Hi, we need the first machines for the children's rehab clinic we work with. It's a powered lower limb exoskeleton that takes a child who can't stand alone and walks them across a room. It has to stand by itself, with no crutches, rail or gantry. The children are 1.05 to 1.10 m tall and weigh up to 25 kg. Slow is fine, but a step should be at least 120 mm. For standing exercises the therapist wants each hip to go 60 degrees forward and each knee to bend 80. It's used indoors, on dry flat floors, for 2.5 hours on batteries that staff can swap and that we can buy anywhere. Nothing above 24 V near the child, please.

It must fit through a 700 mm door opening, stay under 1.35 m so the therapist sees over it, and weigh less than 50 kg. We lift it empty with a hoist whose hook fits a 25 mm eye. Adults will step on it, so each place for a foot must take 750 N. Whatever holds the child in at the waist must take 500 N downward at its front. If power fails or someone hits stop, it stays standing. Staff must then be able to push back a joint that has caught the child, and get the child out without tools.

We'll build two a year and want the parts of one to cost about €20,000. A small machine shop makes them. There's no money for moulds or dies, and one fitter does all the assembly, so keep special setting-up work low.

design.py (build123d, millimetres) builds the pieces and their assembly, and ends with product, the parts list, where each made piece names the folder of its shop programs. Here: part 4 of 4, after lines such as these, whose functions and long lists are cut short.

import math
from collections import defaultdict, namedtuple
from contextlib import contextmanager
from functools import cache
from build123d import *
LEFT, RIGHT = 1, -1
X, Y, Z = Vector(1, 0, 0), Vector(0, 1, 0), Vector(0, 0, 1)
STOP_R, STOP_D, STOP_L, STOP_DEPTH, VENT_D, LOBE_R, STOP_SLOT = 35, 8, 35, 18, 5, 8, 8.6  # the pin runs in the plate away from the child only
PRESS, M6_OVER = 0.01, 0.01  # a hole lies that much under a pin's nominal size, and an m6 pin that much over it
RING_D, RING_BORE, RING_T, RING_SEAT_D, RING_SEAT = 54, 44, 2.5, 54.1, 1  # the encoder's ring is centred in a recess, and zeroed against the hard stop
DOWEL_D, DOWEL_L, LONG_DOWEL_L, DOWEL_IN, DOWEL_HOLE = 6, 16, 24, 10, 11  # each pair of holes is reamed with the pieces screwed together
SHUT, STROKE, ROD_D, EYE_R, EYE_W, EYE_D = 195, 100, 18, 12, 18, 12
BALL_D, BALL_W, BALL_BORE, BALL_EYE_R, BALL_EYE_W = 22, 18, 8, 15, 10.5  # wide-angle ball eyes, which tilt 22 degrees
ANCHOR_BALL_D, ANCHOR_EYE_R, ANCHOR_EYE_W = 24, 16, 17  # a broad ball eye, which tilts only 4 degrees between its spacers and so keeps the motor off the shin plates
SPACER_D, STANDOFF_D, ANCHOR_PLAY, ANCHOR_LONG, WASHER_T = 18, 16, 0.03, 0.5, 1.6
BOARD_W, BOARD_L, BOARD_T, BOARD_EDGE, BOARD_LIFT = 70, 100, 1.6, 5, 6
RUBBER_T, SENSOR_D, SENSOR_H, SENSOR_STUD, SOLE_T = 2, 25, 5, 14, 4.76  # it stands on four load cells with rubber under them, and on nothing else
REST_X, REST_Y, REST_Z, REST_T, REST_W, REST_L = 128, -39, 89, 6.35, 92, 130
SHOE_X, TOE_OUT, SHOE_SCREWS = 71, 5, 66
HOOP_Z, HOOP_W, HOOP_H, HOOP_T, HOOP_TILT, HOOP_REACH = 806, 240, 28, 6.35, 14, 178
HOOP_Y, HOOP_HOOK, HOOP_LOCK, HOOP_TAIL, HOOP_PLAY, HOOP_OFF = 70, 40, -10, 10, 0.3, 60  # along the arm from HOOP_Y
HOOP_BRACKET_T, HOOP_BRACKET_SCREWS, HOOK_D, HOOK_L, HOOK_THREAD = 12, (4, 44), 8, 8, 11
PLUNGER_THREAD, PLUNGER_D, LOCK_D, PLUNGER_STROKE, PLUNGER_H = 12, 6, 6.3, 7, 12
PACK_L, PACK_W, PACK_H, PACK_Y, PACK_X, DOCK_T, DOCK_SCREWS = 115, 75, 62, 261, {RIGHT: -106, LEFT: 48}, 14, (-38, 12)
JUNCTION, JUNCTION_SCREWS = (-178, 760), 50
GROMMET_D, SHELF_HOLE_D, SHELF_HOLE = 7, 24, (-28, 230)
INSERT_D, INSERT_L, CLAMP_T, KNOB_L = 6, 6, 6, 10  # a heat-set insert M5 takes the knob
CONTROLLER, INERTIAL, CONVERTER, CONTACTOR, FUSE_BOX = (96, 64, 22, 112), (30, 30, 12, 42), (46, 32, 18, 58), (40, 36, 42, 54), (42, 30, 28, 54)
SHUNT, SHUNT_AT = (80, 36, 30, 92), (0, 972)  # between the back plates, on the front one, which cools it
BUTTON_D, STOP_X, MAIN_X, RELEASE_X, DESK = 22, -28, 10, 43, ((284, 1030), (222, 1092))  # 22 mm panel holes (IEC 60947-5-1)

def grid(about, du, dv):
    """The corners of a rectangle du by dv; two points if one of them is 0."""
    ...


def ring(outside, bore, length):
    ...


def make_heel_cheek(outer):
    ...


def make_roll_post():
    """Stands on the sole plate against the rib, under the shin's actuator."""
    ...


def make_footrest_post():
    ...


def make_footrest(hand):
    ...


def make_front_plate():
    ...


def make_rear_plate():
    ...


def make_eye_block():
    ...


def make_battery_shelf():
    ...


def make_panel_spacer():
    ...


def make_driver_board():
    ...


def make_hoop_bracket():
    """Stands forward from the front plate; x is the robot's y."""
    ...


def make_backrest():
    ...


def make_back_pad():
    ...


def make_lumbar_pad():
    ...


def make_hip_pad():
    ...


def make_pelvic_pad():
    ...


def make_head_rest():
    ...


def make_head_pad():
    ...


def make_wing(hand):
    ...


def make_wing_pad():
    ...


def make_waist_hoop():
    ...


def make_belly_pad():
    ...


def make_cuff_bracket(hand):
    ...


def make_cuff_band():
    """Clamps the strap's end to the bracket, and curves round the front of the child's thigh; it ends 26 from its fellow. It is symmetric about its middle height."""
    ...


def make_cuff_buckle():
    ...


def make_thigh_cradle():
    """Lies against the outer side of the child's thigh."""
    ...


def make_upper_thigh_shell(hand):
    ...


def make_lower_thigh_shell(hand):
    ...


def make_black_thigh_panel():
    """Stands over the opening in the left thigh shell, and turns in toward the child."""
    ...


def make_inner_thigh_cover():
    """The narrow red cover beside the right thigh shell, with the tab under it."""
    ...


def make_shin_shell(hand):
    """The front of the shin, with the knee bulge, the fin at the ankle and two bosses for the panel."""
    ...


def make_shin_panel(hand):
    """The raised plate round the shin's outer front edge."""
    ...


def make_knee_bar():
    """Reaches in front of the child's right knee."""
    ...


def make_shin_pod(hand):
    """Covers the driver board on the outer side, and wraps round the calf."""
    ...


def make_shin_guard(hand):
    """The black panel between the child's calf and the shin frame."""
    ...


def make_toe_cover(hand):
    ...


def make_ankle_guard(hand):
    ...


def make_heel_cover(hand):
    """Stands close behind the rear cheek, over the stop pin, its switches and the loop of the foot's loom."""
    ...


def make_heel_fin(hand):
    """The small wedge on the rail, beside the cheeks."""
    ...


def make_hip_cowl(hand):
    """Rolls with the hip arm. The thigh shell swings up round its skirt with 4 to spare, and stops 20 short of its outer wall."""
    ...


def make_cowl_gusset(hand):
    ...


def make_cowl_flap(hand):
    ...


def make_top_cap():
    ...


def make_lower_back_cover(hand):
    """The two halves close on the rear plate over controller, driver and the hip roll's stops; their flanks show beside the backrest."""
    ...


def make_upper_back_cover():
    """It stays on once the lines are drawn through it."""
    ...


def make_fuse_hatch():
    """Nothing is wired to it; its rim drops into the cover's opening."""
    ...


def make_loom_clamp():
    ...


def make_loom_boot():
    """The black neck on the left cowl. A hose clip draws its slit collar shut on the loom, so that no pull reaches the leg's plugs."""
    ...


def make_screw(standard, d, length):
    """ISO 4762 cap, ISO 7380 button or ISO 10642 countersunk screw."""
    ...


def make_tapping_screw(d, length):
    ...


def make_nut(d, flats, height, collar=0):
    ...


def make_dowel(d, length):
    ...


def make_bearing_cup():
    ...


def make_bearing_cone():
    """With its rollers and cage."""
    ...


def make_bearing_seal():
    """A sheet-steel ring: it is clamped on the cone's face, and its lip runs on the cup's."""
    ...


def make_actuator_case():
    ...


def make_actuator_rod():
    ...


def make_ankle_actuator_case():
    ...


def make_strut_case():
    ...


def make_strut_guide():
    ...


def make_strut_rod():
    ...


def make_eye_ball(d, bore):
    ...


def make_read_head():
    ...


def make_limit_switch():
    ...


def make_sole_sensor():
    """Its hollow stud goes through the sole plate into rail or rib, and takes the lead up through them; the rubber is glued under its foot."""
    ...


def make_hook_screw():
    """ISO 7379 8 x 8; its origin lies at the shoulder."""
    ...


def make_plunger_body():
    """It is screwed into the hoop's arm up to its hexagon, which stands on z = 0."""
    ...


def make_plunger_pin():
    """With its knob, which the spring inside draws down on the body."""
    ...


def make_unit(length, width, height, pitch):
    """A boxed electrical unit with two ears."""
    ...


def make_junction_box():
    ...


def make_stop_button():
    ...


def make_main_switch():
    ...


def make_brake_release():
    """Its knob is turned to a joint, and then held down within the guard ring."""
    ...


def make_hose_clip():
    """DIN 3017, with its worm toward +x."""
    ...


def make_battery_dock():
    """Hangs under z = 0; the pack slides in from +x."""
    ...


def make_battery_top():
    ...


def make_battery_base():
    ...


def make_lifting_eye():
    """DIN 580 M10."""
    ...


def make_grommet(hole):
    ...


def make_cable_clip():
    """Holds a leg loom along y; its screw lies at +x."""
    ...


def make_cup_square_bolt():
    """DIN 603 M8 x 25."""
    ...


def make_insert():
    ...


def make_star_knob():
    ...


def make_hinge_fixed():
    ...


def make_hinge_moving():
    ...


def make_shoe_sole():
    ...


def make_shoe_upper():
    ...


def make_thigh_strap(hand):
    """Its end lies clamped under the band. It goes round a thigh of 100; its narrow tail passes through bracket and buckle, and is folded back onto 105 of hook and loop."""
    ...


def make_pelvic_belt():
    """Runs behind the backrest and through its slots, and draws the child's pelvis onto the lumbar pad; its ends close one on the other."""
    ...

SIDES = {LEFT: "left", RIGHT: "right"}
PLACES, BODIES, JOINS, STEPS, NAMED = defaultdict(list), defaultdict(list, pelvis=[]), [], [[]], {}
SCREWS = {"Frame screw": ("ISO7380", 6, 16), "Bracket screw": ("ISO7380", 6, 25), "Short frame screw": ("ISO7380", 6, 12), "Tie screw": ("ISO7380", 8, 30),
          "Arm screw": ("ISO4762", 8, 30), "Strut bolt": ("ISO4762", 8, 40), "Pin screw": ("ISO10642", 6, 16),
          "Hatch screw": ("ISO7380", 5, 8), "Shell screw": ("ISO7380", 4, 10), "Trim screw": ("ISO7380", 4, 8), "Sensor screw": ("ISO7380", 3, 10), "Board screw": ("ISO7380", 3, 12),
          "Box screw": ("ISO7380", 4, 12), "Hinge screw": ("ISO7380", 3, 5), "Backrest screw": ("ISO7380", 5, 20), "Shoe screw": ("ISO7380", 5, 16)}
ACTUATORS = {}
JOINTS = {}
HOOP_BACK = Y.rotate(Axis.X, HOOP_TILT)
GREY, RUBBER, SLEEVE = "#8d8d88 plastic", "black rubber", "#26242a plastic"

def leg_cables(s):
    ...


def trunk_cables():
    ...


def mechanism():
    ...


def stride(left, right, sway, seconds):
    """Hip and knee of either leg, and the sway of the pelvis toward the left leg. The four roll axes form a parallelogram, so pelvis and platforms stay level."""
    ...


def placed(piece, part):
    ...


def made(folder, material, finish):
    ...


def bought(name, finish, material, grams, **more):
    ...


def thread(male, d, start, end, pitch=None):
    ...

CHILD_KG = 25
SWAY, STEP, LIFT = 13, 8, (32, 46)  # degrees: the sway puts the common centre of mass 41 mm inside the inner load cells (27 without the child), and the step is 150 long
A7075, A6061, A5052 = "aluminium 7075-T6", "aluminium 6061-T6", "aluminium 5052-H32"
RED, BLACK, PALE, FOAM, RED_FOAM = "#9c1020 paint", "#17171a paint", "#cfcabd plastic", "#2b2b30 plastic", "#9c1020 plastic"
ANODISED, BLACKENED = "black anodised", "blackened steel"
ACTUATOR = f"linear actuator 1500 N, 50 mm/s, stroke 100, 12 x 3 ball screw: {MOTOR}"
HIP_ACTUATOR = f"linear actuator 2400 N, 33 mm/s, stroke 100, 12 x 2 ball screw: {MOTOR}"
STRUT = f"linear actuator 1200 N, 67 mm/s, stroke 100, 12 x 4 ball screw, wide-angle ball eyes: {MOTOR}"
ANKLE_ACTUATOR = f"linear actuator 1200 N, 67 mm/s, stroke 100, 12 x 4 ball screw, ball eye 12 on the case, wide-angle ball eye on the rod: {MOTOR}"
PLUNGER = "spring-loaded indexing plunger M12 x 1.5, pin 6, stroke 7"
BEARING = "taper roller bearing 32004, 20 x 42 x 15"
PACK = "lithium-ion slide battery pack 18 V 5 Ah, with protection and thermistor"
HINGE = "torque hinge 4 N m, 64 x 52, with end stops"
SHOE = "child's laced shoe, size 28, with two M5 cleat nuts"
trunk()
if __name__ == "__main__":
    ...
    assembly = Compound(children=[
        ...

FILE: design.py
        *placed("Front heel cheek", make_heel_cheek(False)),  # Front heel cheek
        *placed("Roll post", make_roll_post()),  # Roll post
        *placed("Footrest post", make_footrest_post()),  # Footrest post
        *placed("Footrest left", make_footrest(LEFT)),  # Footrest left
        *placed("Footrest right", make_footrest(RIGHT)),  # Footrest right
        *placed("Front plate", make_front_plate()),  # Front plate
        *placed("Rear plate", make_rear_plate()),  # Rear plate
        *placed("Eye block", make_eye_block()),  # Eye block
        *placed("Battery shelf", make_battery_shelf()),  # Battery shelf
        *placed("Panel spacer", make_panel_spacer()),  # Panel spacer
        *placed("Driver board", make_driver_board()),  # Driver board
        *placed("Backrest", make_backrest()),  # Backrest
        *placed("Back pad", make_back_pad()),  # Back pad
        *placed("Lumbar pad", make_lumbar_pad()),  # Lumbar pad
        *placed("Hip pad", make_hip_pad()),  # Hip pad
        *placed("Pelvic pad", make_pelvic_pad()),  # Pelvic pad
        *placed("Head rest", make_head_rest()),  # Head rest
        *placed("Head pad", make_head_pad()),  # Head pad
        *placed("Wing left", make_wing(LEFT)),  # Wing left
        *placed("Wing right", make_wing(RIGHT)),  # Wing right
        *placed("Wing pad", make_wing_pad()),  # Wing pad
        *placed("Hoop bracket", make_hoop_bracket()),  # Hoop bracket
        *placed("Waist hoop", make_waist_hoop()),  # Waist hoop
        *placed("Belly pad", make_belly_pad()),  # Belly pad
        *placed("Cuff bracket left", make_cuff_bracket(LEFT)),  # Cuff bracket left
        *placed("Cuff bracket right", make_cuff_bracket(RIGHT)),  # Cuff bracket right
        *placed("Cuff band", make_cuff_band()),  # Cuff band
        *placed("Cuff buckle", make_cuff_buckle()),  # Cuff buckle
        *placed("Thigh cradle", make_thigh_cradle()),  # Thigh cradle
        *placed("Upper thigh shell left", make_upper_thigh_shell(LEFT)),  # Upper thigh shell left
        *placed("Upper thigh shell right", make_upper_thigh_shell(RIGHT)),  # Upper thigh shell right
        *placed("Lower thigh shell left", make_lower_thigh_shell(LEFT)),  # Lower thigh shell left
        *placed("Lower thigh shell right", make_lower_thigh_shell(RIGHT)),  # Lower thigh shell right
        *placed("Knee bar", make_knee_bar()),  # Knee bar
        *placed("Black thigh panel", make_black_thigh_panel()),  # Black thigh panel
        *placed("Inner thigh cover", make_inner_thigh_cover()),  # Inner thigh cover
        *placed("Shin shell left", make_shin_shell(LEFT)),  # Shin shell left
        *placed("Shin shell right", make_shin_shell(RIGHT)),  # Shin shell right
        *placed("Shin panel left", make_shin_panel(LEFT)),  # Shin panel left
        *placed("Shin panel right", make_shin_panel(RIGHT)),  # Shin panel right
        *placed("Shin pod left", make_shin_pod(LEFT)),  # Shin pod left
        *placed("Shin pod right", make_shin_pod(RIGHT)),  # Shin pod right
        *placed("Shin guard left", make_shin_guard(LEFT)),  # Shin guard left
        *placed("Shin guard right", make_shin_guard(RIGHT)),  # Shin guard right
        *placed("Toe cover left", make_toe_cover(LEFT)),  # Toe cover left
        *placed("Toe cover right", make_toe_cover(RIGHT)),  # Toe cover right
        *placed("Ankle guard left", make_ankle_guard(LEFT)),  # Ankle guard left
        *placed("Ankle guard right", make_ankle_guard(RIGHT)),  # Ankle guard right
        *placed("Heel cover left", make_heel_cover(LEFT)),  # Heel cover left
        *placed("Heel cover right", make_heel_cover(RIGHT)),  # Heel cover right
        *placed("Heel fin left", make_heel_fin(LEFT)),  # Heel fin left
        *placed("Heel fin right", make_heel_fin(RIGHT)),  # Heel fin right
        *placed("Hip cowl left", make_hip_cowl(LEFT)),  # Hip cowl left
        *placed("Hip cowl right", make_hip_cowl(RIGHT)),  # Hip cowl right
        *placed("Cowl flap left", make_cowl_flap(LEFT)),  # Cowl flap left
        *placed("Cowl flap right", make_cowl_flap(RIGHT)),  # Cowl flap right
        *placed("Cowl gusset left", make_cowl_gusset(LEFT)),  # Cowl gusset left
        *placed("Cowl gusset right", make_cowl_gusset(RIGHT)),  # Cowl gusset right
        *placed("Top cap", make_top_cap()),  # Top cap
        *placed("Lower back cover left", make_lower_back_cover(LEFT)),  # Lower back cover left
        *placed("Lower back cover right", make_lower_back_cover(RIGHT)),  # Lower back cover right
        *placed("Upper back cover", make_upper_back_cover()),  # Upper back cover
        *placed("Fuse hatch", make_fuse_hatch()),  # Fuse hatch
        *placed("Loom clamp", make_loom_clamp()),  # Loom clamp
        *placed("Loom boot", make_loom_boot()),  # Loom boot
        *placed("Actuator case", make_actuator_case()),  # Actuator case
        *placed("Actuator rod", make_actuator_rod()),  # Actuator rod
        *placed("Hip actuator case", make_actuator_case()),  # Hip actuator case
        *placed("Hip actuator rod", make_actuator_rod()),  # Hip actuator rod
        *placed("Strut case", make_strut_case()),  # Strut case
        *placed("Strut guide", make_strut_guide()),  # Strut guide
        *placed("Strut rod", make_strut_rod()),  # Strut rod
        *placed("Eye ball", make_eye_ball(BALL_D, BALL_BORE)),  # Eye ball
        *placed("Ankle actuator case", make_ankle_actuator_case()),  # Ankle actuator case
        *placed("Ankle actuator rod", make_strut_rod()),  # Ankle actuator rod
        *placed("Anchor ball", make_eye_ball(ANCHOR_BALL_D, EYE_D)),  # Anchor ball
        *placed("Post ball", make_eye_ball(BALL_D, BALL_BORE)),  # Post ball
        *placed("Bearing cup", make_bearing_cup()),  # Bearing cup
        *placed("Bearing cone", make_bearing_cone()),  # Bearing cone
        *placed("Bearing seal", make_bearing_seal()),  # Bearing seal
        *placed("Encoder ring", ring(RING_D, RING_BORE, RING_T)),  # Encoder ring
        *placed("Encoder read head", make_read_head()),  # Encoder read head
        *placed("Limit switch", make_limit_switch()),  # Limit switch
        *placed("Sole force sensor", make_sole_sensor()),  # Sole force sensor
        *placed("Stop pin", make_dowel(STOP_D + M6_OVER, STOP_L)),  # Stop pin
        *placed("Long dowel", make_dowel(DOWEL_D, LONG_DOWEL_L)),  # Long dowel
        *placed("Dowel", make_dowel(DOWEL_D, DOWEL_L)),  # Dowel
        *placed("Footrest bolt", make_cup_square_bolt()),  # Footrest bolt
        *placed("Lock nut M8", make_nut(8, 13, 6.8, 2.4)),  # Lock nut M8
        *placed("Washer M8", ring(16, 8.4, WASHER_T)),  # Washer M8
        *placed("Anchor washer", ring(SPACER_D, 6.4, WASHER_T)),  # Anchor washer
        *placed("Tapping screw", make_tapping_screw(3.5, 13)),  # Tapping screw
        *placed("Panel screw", make_tapping_screw(2.9, 9.5)),  # Panel screw
        *placed("Board spacer", ring(6, 3.2, BOARD_LIFT)),  # Board spacer
        *placed("Controller", make_unit(*CONTROLLER)),  # Controller
        *placed("Inertial unit", make_unit(*INERTIAL)),  # Inertial unit
        *placed("Converter", make_unit(*CONVERTER)),  # Converter
        *placed("Contactor", make_unit(*CONTACTOR)),  # Contactor
        *placed("Fuse box", make_unit(*FUSE_BOX)),  # Fuse box
        *placed("Shunt regulator", make_unit(*SHUNT)),  # Shunt regulator
        *placed("Junction box", make_junction_box()),  # Junction box
        *placed("Stop button", make_stop_button()),  # Stop button
        *placed("Main switch", make_main_switch()),  # Main switch
        *placed("Brake release", make_brake_release()),  # Brake release
        *placed("Button nut", make_nut(BUTTON_D, 26, 4)),  # Button nut
        *placed("Battery dock", make_battery_dock()),  # Battery dock
        *placed("Battery top", make_battery_top()),  # Battery top
        *placed("Battery base", make_battery_base()),  # Battery base
        *placed("Lifting eye", make_lifting_eye()),  # Lifting eye
        *placed("Threaded insert", make_insert()),  # Threaded insert
        *placed("Shelf grommet", make_grommet(SHELF_HOLE_D)),  # Shelf grommet
        *placed("Cable clip", make_cable_clip()),  # Cable clip
        *placed("Grommet", make_grommet(GROMMET_D)),  # Grommet
        *placed("Hose clip", make_hose_clip()),  # Hose clip
        *placed("Star knob", make_star_knob()),  # Star knob
        *placed("Plunger body", make_plunger_body()),  # Plunger body
        *placed("Plunger pin", make_plunger_pin()),  # Plunger pin
        *placed("Hinge fixed leaf", make_hinge_fixed()),  # Hinge fixed leaf
        *placed("Hinge moving leaf", make_hinge_moving()),  # Hinge moving leaf
        *placed("Thigh strap left", make_thigh_strap(LEFT)),  # Thigh strap left
        *placed("Thigh strap right", make_thigh_strap(RIGHT)),  # Thigh strap right
        *placed("Pelvic belt", make_pelvic_belt()),  # Pelvic belt
        *placed("Shoe sole", make_shoe_sole()),  # Shoe sole
        *placed("Shoe upper", make_shoe_upper()),  # Shoe upper
        *placed("Frame screw", make_screw(*SCREWS["Frame screw"])),  # Frame screw
        *placed("Bracket screw", make_screw(*SCREWS["Bracket screw"])),  # Bracket screw
        *placed("Short frame screw", make_screw(*SCREWS["Short frame screw"])),  # Short frame screw
        *placed("Tie screw", make_screw(*SCREWS["Tie screw"])),  # Tie screw
        *placed("Arm screw", make_screw(*SCREWS["Arm screw"])),  # Arm screw
        *placed("Strut bolt", make_screw(*SCREWS["Strut bolt"])),  # Strut bolt
        *placed("Pin screw", make_screw(*SCREWS["Pin screw"])),  # Pin screw
        *placed("Hatch screw", make_screw(*SCREWS["Hatch screw"])),  # Hatch screw
        *placed("Shell screw", make_screw(*SCREWS["Shell screw"])),  # Shell screw
        *placed("Trim screw", make_screw(*SCREWS["Trim screw"])),  # Trim screw
        *placed("Sensor screw", make_screw(*SCREWS["Sensor screw"])),  # Sensor screw
        *placed("Board screw", make_screw(*SCREWS["Board screw"])),  # Board screw
        *placed("Box screw", make_screw(*SCREWS["Box screw"])),  # Box screw
        *placed("Hoop screw", make_hook_screw()),  # Hoop screw
        *placed("Hinge screw", make_screw(*SCREWS["Hinge screw"])),  # Hinge screw
        *placed("Backrest screw", make_screw(*SCREWS["Backrest screw"])),  # Backrest screw
        *placed("Shoe screw", make_screw(*SCREWS["Shoe screw"])),  # Shoe screw
    ])

    product = {
        "name": "Lower limb rehabilitation exoskeleton for children",
        "yearly": 2,
        "pieces": {
            "Thigh plate": made("thigh_plate", A7075, ANODISED),
            "Inner thigh plate": made("inner_thigh_plate", A7075, ANODISED),
            "Shin plate": made("shin_plate", A7075, ANODISED),
            "Inner shin plate": made("inner_shin_plate", A7075, ANODISED),
            "Hip arm left": made("hip_arm_left", A7075, ANODISED),
            "Hip arm right": made("hip_arm_right", A7075, ANODISED),
            "Knee block": made("knee_block", A7075, ANODISED),
            "Ankle link": made("ankle_link", A7075, ANODISED),
            "Hip roll housing": made("hip_roll_housing", A7075, ANODISED),
            "Ankle roll housing": made("ankle_roll_housing", A7075, ANODISED),
            "Joint pin": made("joint_pin", "alloy steel 42CrMo4", BLACKENED),
            "Pin cap": made("pin_cap", A6061, ANODISED),
            "Shim": made("shim", "steel C45", BLACKENED),
            "Cone sleeve": made("cone_sleeve", "steel C45", BLACKENED),
            "Anchor pin": made("anchor_pin", "alloy steel 42CrMo4", BLACKENED),
            "Lever pin": made("lever_pin", "alloy steel 42CrMo4", BLACKENED),
            "Anchor spacer": made("anchor_spacer", A6061, ANODISED),
            "Standoff": made("standoff", A6061, ANODISED),
            "Long ball spacer": made("long_ball_spacer", "steel C45", BLACKENED),
            "Short ball spacer": made("short_ball_spacer", "steel C45", BLACKENED),
            "Strut bracket left": made("strut_bracket_left", "structural steel S355", BLACK),
            "Strut bracket right": made("strut_bracket_right", "structural steel S355", BLACK),
            "Sole plate": made("sole_plate", A6061, ANODISED),
            "Rubber sole": made("rubber_sole", "rubber", "black rubber"),
            "Sole rib": made("sole_rib", A6061, ANODISED),
            "Sole rail": made("sole_rail", A6061, ANODISED),
            "Heel block": made("heel_block", A6061, ANODISED),
            "Heel cheek": made("heel_cheek", A7075, ANODISED),
            "Front heel cheek": made("front_heel_cheek", A7075, ANODISED),
            "Roll post": made("roll_post", A6061, ANODISED),
            "Footrest post": made("footrest_post", "structural steel S355", BLACKENED),
            "Footrest left": made("footrest_left", "structural steel S355", BLACKENED),
            "Footrest right": made("footrest_right", "structural steel S355", BLACKENED),
            "Front plate": made("front_plate", A6061, ANODISED),
            "Rear plate": made("rear_plate", A6061, ANODISED),
            "Eye block": made("eye_block", A6061, ANODISED),
            "Battery shelf": made("battery_shelf", A5052, ANODISED),
            "Panel spacer": made("panel_spacer", A6061, ANODISED),
            "Driver board": made("driver_board", "FR4", "green plastic"),
            "Backrest": made("backrest", A5052, RED),
            "Back pad": made("back_pad", "foam", FOAM),
            "Lumbar pad": made("lumbar_pad", "foam", FOAM),
            "Hip pad": made("hip_pad", "foam", FOAM),
            "Pelvic pad": made("pelvic_pad", "foam", FOAM),
            "Head rest": made("head_rest", A5052, ANODISED),
            "Head pad": made("head_pad", "foam", FOAM),
            "Wing left": made("wing_left", A5052, RED),
            "Wing right": made("wing_right", A5052, RED),
            "Wing pad": made("wing_pad", "foam", FOAM),
            "Hoop bracket": made("hoop_bracket", A6061, "aluminium"),
            "Waist hoop": made("waist_hoop", A5052, "#cfcabd paint"),
            "Belly pad": made("belly_pad", "rubber EPDM", "#33363a plastic"),
            "Cuff bracket left": made("cuff_bracket_left", A5052, "#3a3b3e paint"),
            "Cuff bracket right": made("cuff_bracket_right", A5052, "#3a3b3e paint"),
            "Cuff band": made("cuff_band", "PA12", PALE),
            "Cuff buckle": made("cuff_buckle", "PA12", PALE),
            "Thigh cradle": made("thigh_cradle", "PA12", FOAM),
            "Upper thigh shell left": made("upper_thigh_shell_left", "PA12", RED),
            "Upper thigh shell right": made("upper_thigh_shell_right", "PA12", RED),
            "Lower thigh shell left": made("lower_thigh_shell_left", "PA12", RED),
            "Lower thigh shell right": made("lower_thigh_shell_right", "PA12", RED),
            "Knee bar": made("knee_bar", "PA12", RED),
            "Black thigh panel": made("black_thigh_panel", "PA12", BLACK),
            "Inner thigh cover": made("inner_thigh_cover", "PA12", RED),
            "Shin shell left": made("shin_shell_left", "PA12", RED),
            "Shin shell right": made("shin_shell_right", "PA12", RED),
            "Shin panel left": made("shin_panel_left", "PA12", RED),
            "Shin panel right": made("shin_panel_right", "PA12", RED),
            "Shin pod left": made("shin_pod_left", "PA12", RED),
            "Shin pod right": made("shin_pod_right", "PA12", RED),
            "Shin guard left": made("shin_guard_left", "PA12", BLACK),
            "Shin guard right": made("shin_guard_right", "PA12", BLACK),
            "Toe cover left": made("toe_cover_left", "PA12", RED),
            "Toe cover right": made("toe_cover_right", "PA12", RED),
            "Ankle guard left": made("ankle_guard_left", "PA12", RED),
            "Ankle guard right": made("ankle_guard_right", "PA12", RED),
            "Heel cover left": made("heel_cover_left", "PA12", RED),
            "Heel cover right": made("heel_cover_right", "PA12", RED),
            "Heel fin left": made("heel_fin_left", "PA12", RED),
            "Heel fin right": made("heel_fin_right", "PA12", RED),
            "Hip cowl left": made("hip_cowl_left", "PA12", RED),
            "Hip cowl right": made("hip_cowl_right", "PA12", RED),
            "Cowl flap left": made("cowl_flap_left", "foam", FOAM),
            "Cowl flap right": made("cowl_flap_right", "foam", FOAM),
            "Cowl gusset left": made("cowl_gusset_left", "foam", RED_FOAM),
            "Cowl gusset right": made("cowl_gusset_right", "foam", RED_FOAM),
            "Top cap": made("top_cap", "PA12", RED),
            "Lower back cover left": made("lower_back_cover_left", "PA12", RED),
            "Lower back cover right": made("lower_back_cover_right", "PA12", RED),
            "Upper back cover": made("upper_back_cover", "PA12", RED),
            "Fuse hatch": made("fuse_hatch", "PA12", RED),
            "Loom clamp": made("loom_clamp", "PA12", BLACK),
            "Loom boot": made("loom_boot", "PA12", FOAM),
            "Actuator case": bought(ACTUATOR, BLACK, "aluminium", 850),
            "Actuator rod": bought(ACTUATOR, "chrome", "stainless steel", 230),
            "Hip actuator case": bought(HIP_ACTUATOR, BLACK, "aluminium", 850),
            "Hip actuator rod": bought(HIP_ACTUATOR, "chrome", "stainless steel", 230),
            "Strut case": bought(STRUT, BLACK, "aluminium", 790),
            "Strut guide": bought(STRUT, "chrome", "stainless steel", 70),
            "Strut rod": bought(STRUT, "chrome", "stainless steel", 240),
            "Eye ball": bought(STRUT, "steel", "steel", 34),
            "Ankle actuator case": bought(ANKLE_ACTUATOR, BLACK, "aluminium", 850),
            "Ankle actuator rod": bought(ANKLE_ACTUATOR, "chrome", "stainless steel", 240),
            "Anchor ball": bought(ANKLE_ACTUATOR, "steel", "steel", 36),
            "Post ball": bought(ANKLE_ACTUATOR, "steel", "steel", 34),
            "Bearing cup": bought(BEARING, "steel", "steel", 33),
            "Bearing cone": bought(BEARING, "steel", "steel", 64),
            "Bearing seal": bought("Nilos sealing ring 32004 AV", "zinc steel", "steel", 3),
            "Encoder ring": bought("magnetic encoder ring 54 x 44 x 2.5", "dark grey plastic", "bonded ferrite", 7),
            "Encoder read head": bought("off-axis magnetic encoder read head, 5 V, 12 bit PWM", "black plastic", "PBT", 4),
            "Limit switch": bought("miniature inductive limit switch, 5 V, NPN, normally closed, range 1.5 mm", "#e0a010 plastic", "PBT", 3),
            "Sole force sensor": bought("foot load cell 1 kN, 25 x 5, lead through its M6 stud, amplified, 5 V", "steel", "stainless steel", 19, threads=[thread(True, 6, (0, 0, SENSOR_H), (0, 0, SENSOR_H + SENSOR_STUD))]),
            "Stop pin": bought("hardened dowel pin ISO 8734, 8 m6 x 35", "steel", "steel", 14),
            "Long dowel": {"bought": "ISO2338 6x24"},
            "Dowel": {"bought": "ISO2338 6x16"},
            "Footrest bolt": bought("cup square bolt DIN 603 M8 x 25, 8.8", "zinc steel", "steel", 17, threads=[thread(True, 8, (0, 0, -6), (0, 0, -25))]),
            "Lock nut M8": {"bought": "ISO7040 M8"},
            "Washer M8": {"bought": "ISO7089 M8"},
            "Anchor washer": bought("large washer ISO 7093 M6, 18 x 1.6", "zinc steel", "steel", 2.8),
            "Hoop screw": bought("shoulder screw ISO 7379 8 x 8, M6", "steel", "steel", 10, threads=[thread(True, 6, (0, 0, 0), (0, 0, -HOOK_THREAD))]),
            "Tapping screw": {"bought": "TAPPING 3.5x13"},
            "Panel screw": {"bought": "TAPPING 2.9x9.5"},
            "Board spacer": bought("nylon spacer 6 x 3.2 x 6", "white plastic", "PA6", 0.2),

            "Controller": bought("embedded controller, 12 V 6 W, with CAN, radio, two-pole watchdog relay and buzzer", "aluminium", "aluminium", 160),
            "Inertial unit": bought("inertial measurement unit, 9 axes, CAN, 12 V", "#d0601a paint", "aluminium", 20),
            "Converter": bought("DC converter 18 V to 12 V, 3 A", "aluminium", "aluminium", 50),
            "Contactor": bought("DC contactor 70 A, coil 12 V with diode, on a base with a terminal strip and blade fuses of 30, 30 and 15 A", "black plastic", "PBT", 110),
            "Fuse box": bought("fuse box with a 30 A blade fuse, an ideal diode and a current monitor for each of two packs, and a 7.5 A blade fuse", "black plastic", "PBT", 60),
            "Shunt regulator": bought("shunt regulator for regenerated energy, opens at 22 V, 300 W for 2 s, 20 W mean", "aluminium", "aluminium", 90),
            "Junction box": bought("junction box 110 x 52 x 35 with terminal strip", "black plastic", "ABS", 90, threads=[thread(False, 4, (*at, 0), (*at, 8)) for at in grid((0, 0), 0, JUNCTION_SCREWS)]),
            "Stop button": bought("emergency stop button 22 mm, latching, 2 NC, 24 V 6 A", "#d01818 plastic", "PC", 45, threads=[thread(True, BUTTON_D, (0, 0, 0), (0, 0, -14), 1)]),
            "Main switch": bought("latching push switch 22 mm, 24 V 10 A", "steel", "stainless steel", 25, threads=[thread(True, BUTTON_D, (0, 0, 0), (0, 0, -14), 1)]),
            "Brake release": bought("turn-and-press selector switch 22 mm, 10 ways, spring return, 2 NO and 1 NC, 24 V 3 A", "#e0a010 plastic", "PC", 40, threads=[thread(True, BUTTON_D, (0, 0, 0), (0, 0, -14), 1)]),
            "Button nut": bought("panel nut M22 x 1", "steel", "brass", 6, threads=[thread(False, BUTTON_D, (0, 0, 0), (0, 0, 4), 1)]),
            "Battery dock": bought("dock for an 18 V slide pack, with 30 A contacts", "black plastic", "PA6", 60, threads=[thread(False, 4, (u, 0, 0), (u, 0, -6)) for u in DOCK_SCREWS]),
            "Battery top": bought(PACK, "#e2a616 plastic", "ABS", 120),
            "Battery base": bought(PACK, "black plastic", "ABS", 520),
            "Lifting eye": bought("lifting eye bolt DIN 580 M10", "zinc steel", "steel", 105, threads=[thread(True, 10, (0, 0, 0), (0, 0, -17))]),
            "Threaded insert": {"bought": "INSERT M5x6"},
            "Shelf grommet": bought("push-in rubber grommet for a 24 mm hole", RUBBER, "rubber", 0.8),
            "Cable clip": bought("screw-on stand-off cable clip, 9 mm", "black plastic", "PA6", 1.2),
            "Grommet": bought("push-in rubber grommet for a 7 mm hole", RUBBER, "rubber", 0.2),
            "Hose clip": bought("worm-drive hose clip DIN 3017, 20 to 32 x 9", "steel", "stainless steel", 14),
            "Star knob": bought("star knob M5 x 10", "black plastic", "PA6", 10, threads=[thread(True, 5, (0, 0, 0), (0, 0, -KNOB_L))]),
            "Plunger body": bought(PLUNGER, "steel", "stainless steel", 14, threads=[thread(True, PLUNGER_THREAD, (0, 0, 0), (0, 0, -6))]),
            "Plunger pin": bought(PLUNGER, "black plastic", "stainless steel", 8),
            "Hinge fixed leaf": bought(HINGE, BLACK, "zinc", 42),
            "Hinge moving leaf": bought(HINGE, BLACK, "zinc", 34),
            **{f"Thigh strap {n}": bought("webbing cuff 70 mm with a hook-and-loop tail 25 mm", FOAM, "fabric", 24, flexible=True) for n in SIDES.values()},
            "Pelvic belt": bought("padded webbing belt 38 mm, hook and loop", FOAM, "fabric", 45, flexible=True),
            "Shoe sole": bought(SHOE, "#d9d4c8 plastic", "EVA", 90, threads=[thread(False, 5, (*at, 0), (*at, 13)) for at in grid((0, 0), 0, SHOE_SCREWS)]),
            "Shoe upper": bought(SHOE, "#3c3f44 plastic", "textile", 80),
            **{name: {"bought": f"{standard} M{d}x{length}"} for name, (standard, d, length) in SCREWS.items()},
        },
        "bodies": BODIES,
        "joins": JOINS,
        **mechanism(),
        # The hip actuator pushes the foam flap aside from 32 degrees on, and the thigh plates flap and gusset from 60 on.
        # The pelvic pad's loose edge gives way to the thigh in its last degrees back, and, with the hip straight, to the strut in the knee's last degrees.
        "bends": [[NAMED[f"{n} flap"], part] for n in SIDES.values() for part in (*ACTUATORS[f"{n} hip pitch"]["copies"], NAMED[f"{n} thigh"])]
                 + [[NAMED[f"{n} gusset"], JOINTS[f"{n} hip pitch"].plate] for n in SIDES.values()]
                 + [[NAMED["Pelvic pad"], part] for n in SIDES.values() for part in (ACTUATORS[f"{n} ankle pitch"]["copies"][0], f"Thigh strap {n}-1")],
        "tools": [{"on": f"Footrest {n}-1", "at": [s * SHOE_X, REST_Y, REST_Z], "payload_kg": CHILD_KG / 2} for s, n in SIDES.items()],
        # Motor rail: 18 V from two packs, each through a 30 A fuse, an ideal diode and a current monitor of its own, and the contactor; then 30 A for each leg and 15 A for the pelvis.
        # 7 A rated and 10.5 A peak a motor, 4 A mean in all. A leg takes 28 A with its four motors at rated power, and 42 A for three seconds, on 2 x 4 mm2 and XT60 plugs.
        # The controller reads both monitors, and slows the motors so that neither pack gives more than 28 A; a step takes 15 A at most, so one pack alone ends it.
        # The shunt regulator on the motor rail burns what the motors give back: 186 W at most, and 70 J in a squat. Each board measures that rail.
        # Logic rail: 18 V through the 7.5 A fuse and the main switch to the converter; 12 V 3 A for controller, inertial unit, contactor coil and boards, which make their own 5 V.
        # Brake rail: 18 V from the main switch through one contact of the stop button, one of the watchdog relay and the pelvis board's relay, on a core of its own; 3 A to open ten brakes, 14 W to hold them.
        # The motors can't feed it, so a stop closes the brakes whatever the boards do. The other contacts of button and watchdog relay lie in series with the contactor's coil.
        # The pelvis board opens its relay once the legs lean 2 degrees toward each other. Every board switches its bridges off while the brake rail is dead,
        # so that no motor drives against a closing brake. The rail reaches that relay and returns by the board's bus lead, ahead of the brake release's feed.
        # All five boards carry the relay, so that they stay alike; only the pelvis's is wired.
        # Brake release: while its knob is held down, it cuts the logic rail, so that no motor runs and no board opens a brake, feeds the brake rail straight from the 7.5 A fuse,
        # and earths the chosen brake by a release core to that motor's plug. That joint alone can then be pushed back by hand, with the stop button down or the main switch off.
        # It takes 0.3 A; the controller ends a session at 16 V, which leaves either pack an hour of that.
        # Pelvis board: both hip rolls. Thigh board: hip pitch and knee. Shin board: ankle pitch and roll. Each actuator's lead ends in a 10-pin plug, with 2 x 0.75 mm2 and two contacts a motor pole.
        # Each read head, limit switch and sole sensor has a 3-pin plug of its own. An open limit switch or a broken lead bars that way at the bridge, and a bridge's fault closes its brake.
        # CAN and the three rails reach the left thigh by the wrapped loom, the right thigh by the grey lines (motor rail), the black one and the junction box, and each shin by a loom across the knee.
        "cables": trunk_cables() + leg_cables(LEFT) + leg_cables(RIGHT),
        "order": STEPS[0],
        "tolerances": {"together": [["Knee block", piece] for piece in ("Shin plate", "Inner shin plate", "Strut bracket left", "Strut bracket right")]
                                   + [["Hip roll housing", f"Hip arm {n}"] for n in SIDES.values()]
                                   + [["Ankle roll housing", "Ankle link"], ["Thigh plate", "Inner thigh plate"], ["Shin plate", "Inner shin plate"], ["Front plate", "Rear plate"], ["Heel cheek", "Front heel cheek"]]},
        "balances": True,
        "carries": [{"on": ["Footrest left-1", "Footrest right-1"], "newtons": 10 * CHILD_KG}],
        "show": [stride((0, 0), (0, 0), SWAY, 0.9), stride((0, 0), LIFT, SWAY, 1.2), stride((-STEP, 0), (STEP, 0), SWAY, 1.2), stride((-STEP, 0), (STEP, 0), 0, 0.9), stride((-STEP, 0), (STEP, 0), -SWAY, 0.9),
                 stride(LIFT, (0, 0), -SWAY, 1.4), stride((0, 0), (0, 0), -SWAY, 1.2), stride((0, 0), (0, 0), 0, 0.9)],
        "spec": {"grams": 47000, "volts": 18, "watts": 70, "run_hours": 2.5, "size": [622, None, 1205],
                 "loads": [{"on": "Footrest left-1", "newtons": 750, "way": -Z}, {"on": NAMED["waist hoop"], "newtons": 20 * CHILD_KG, "way": -Z, "at": Vector(0, HOOP_Y, HOOP_Z) - HOOP_BACK * HOOP_REACH}]},
    }
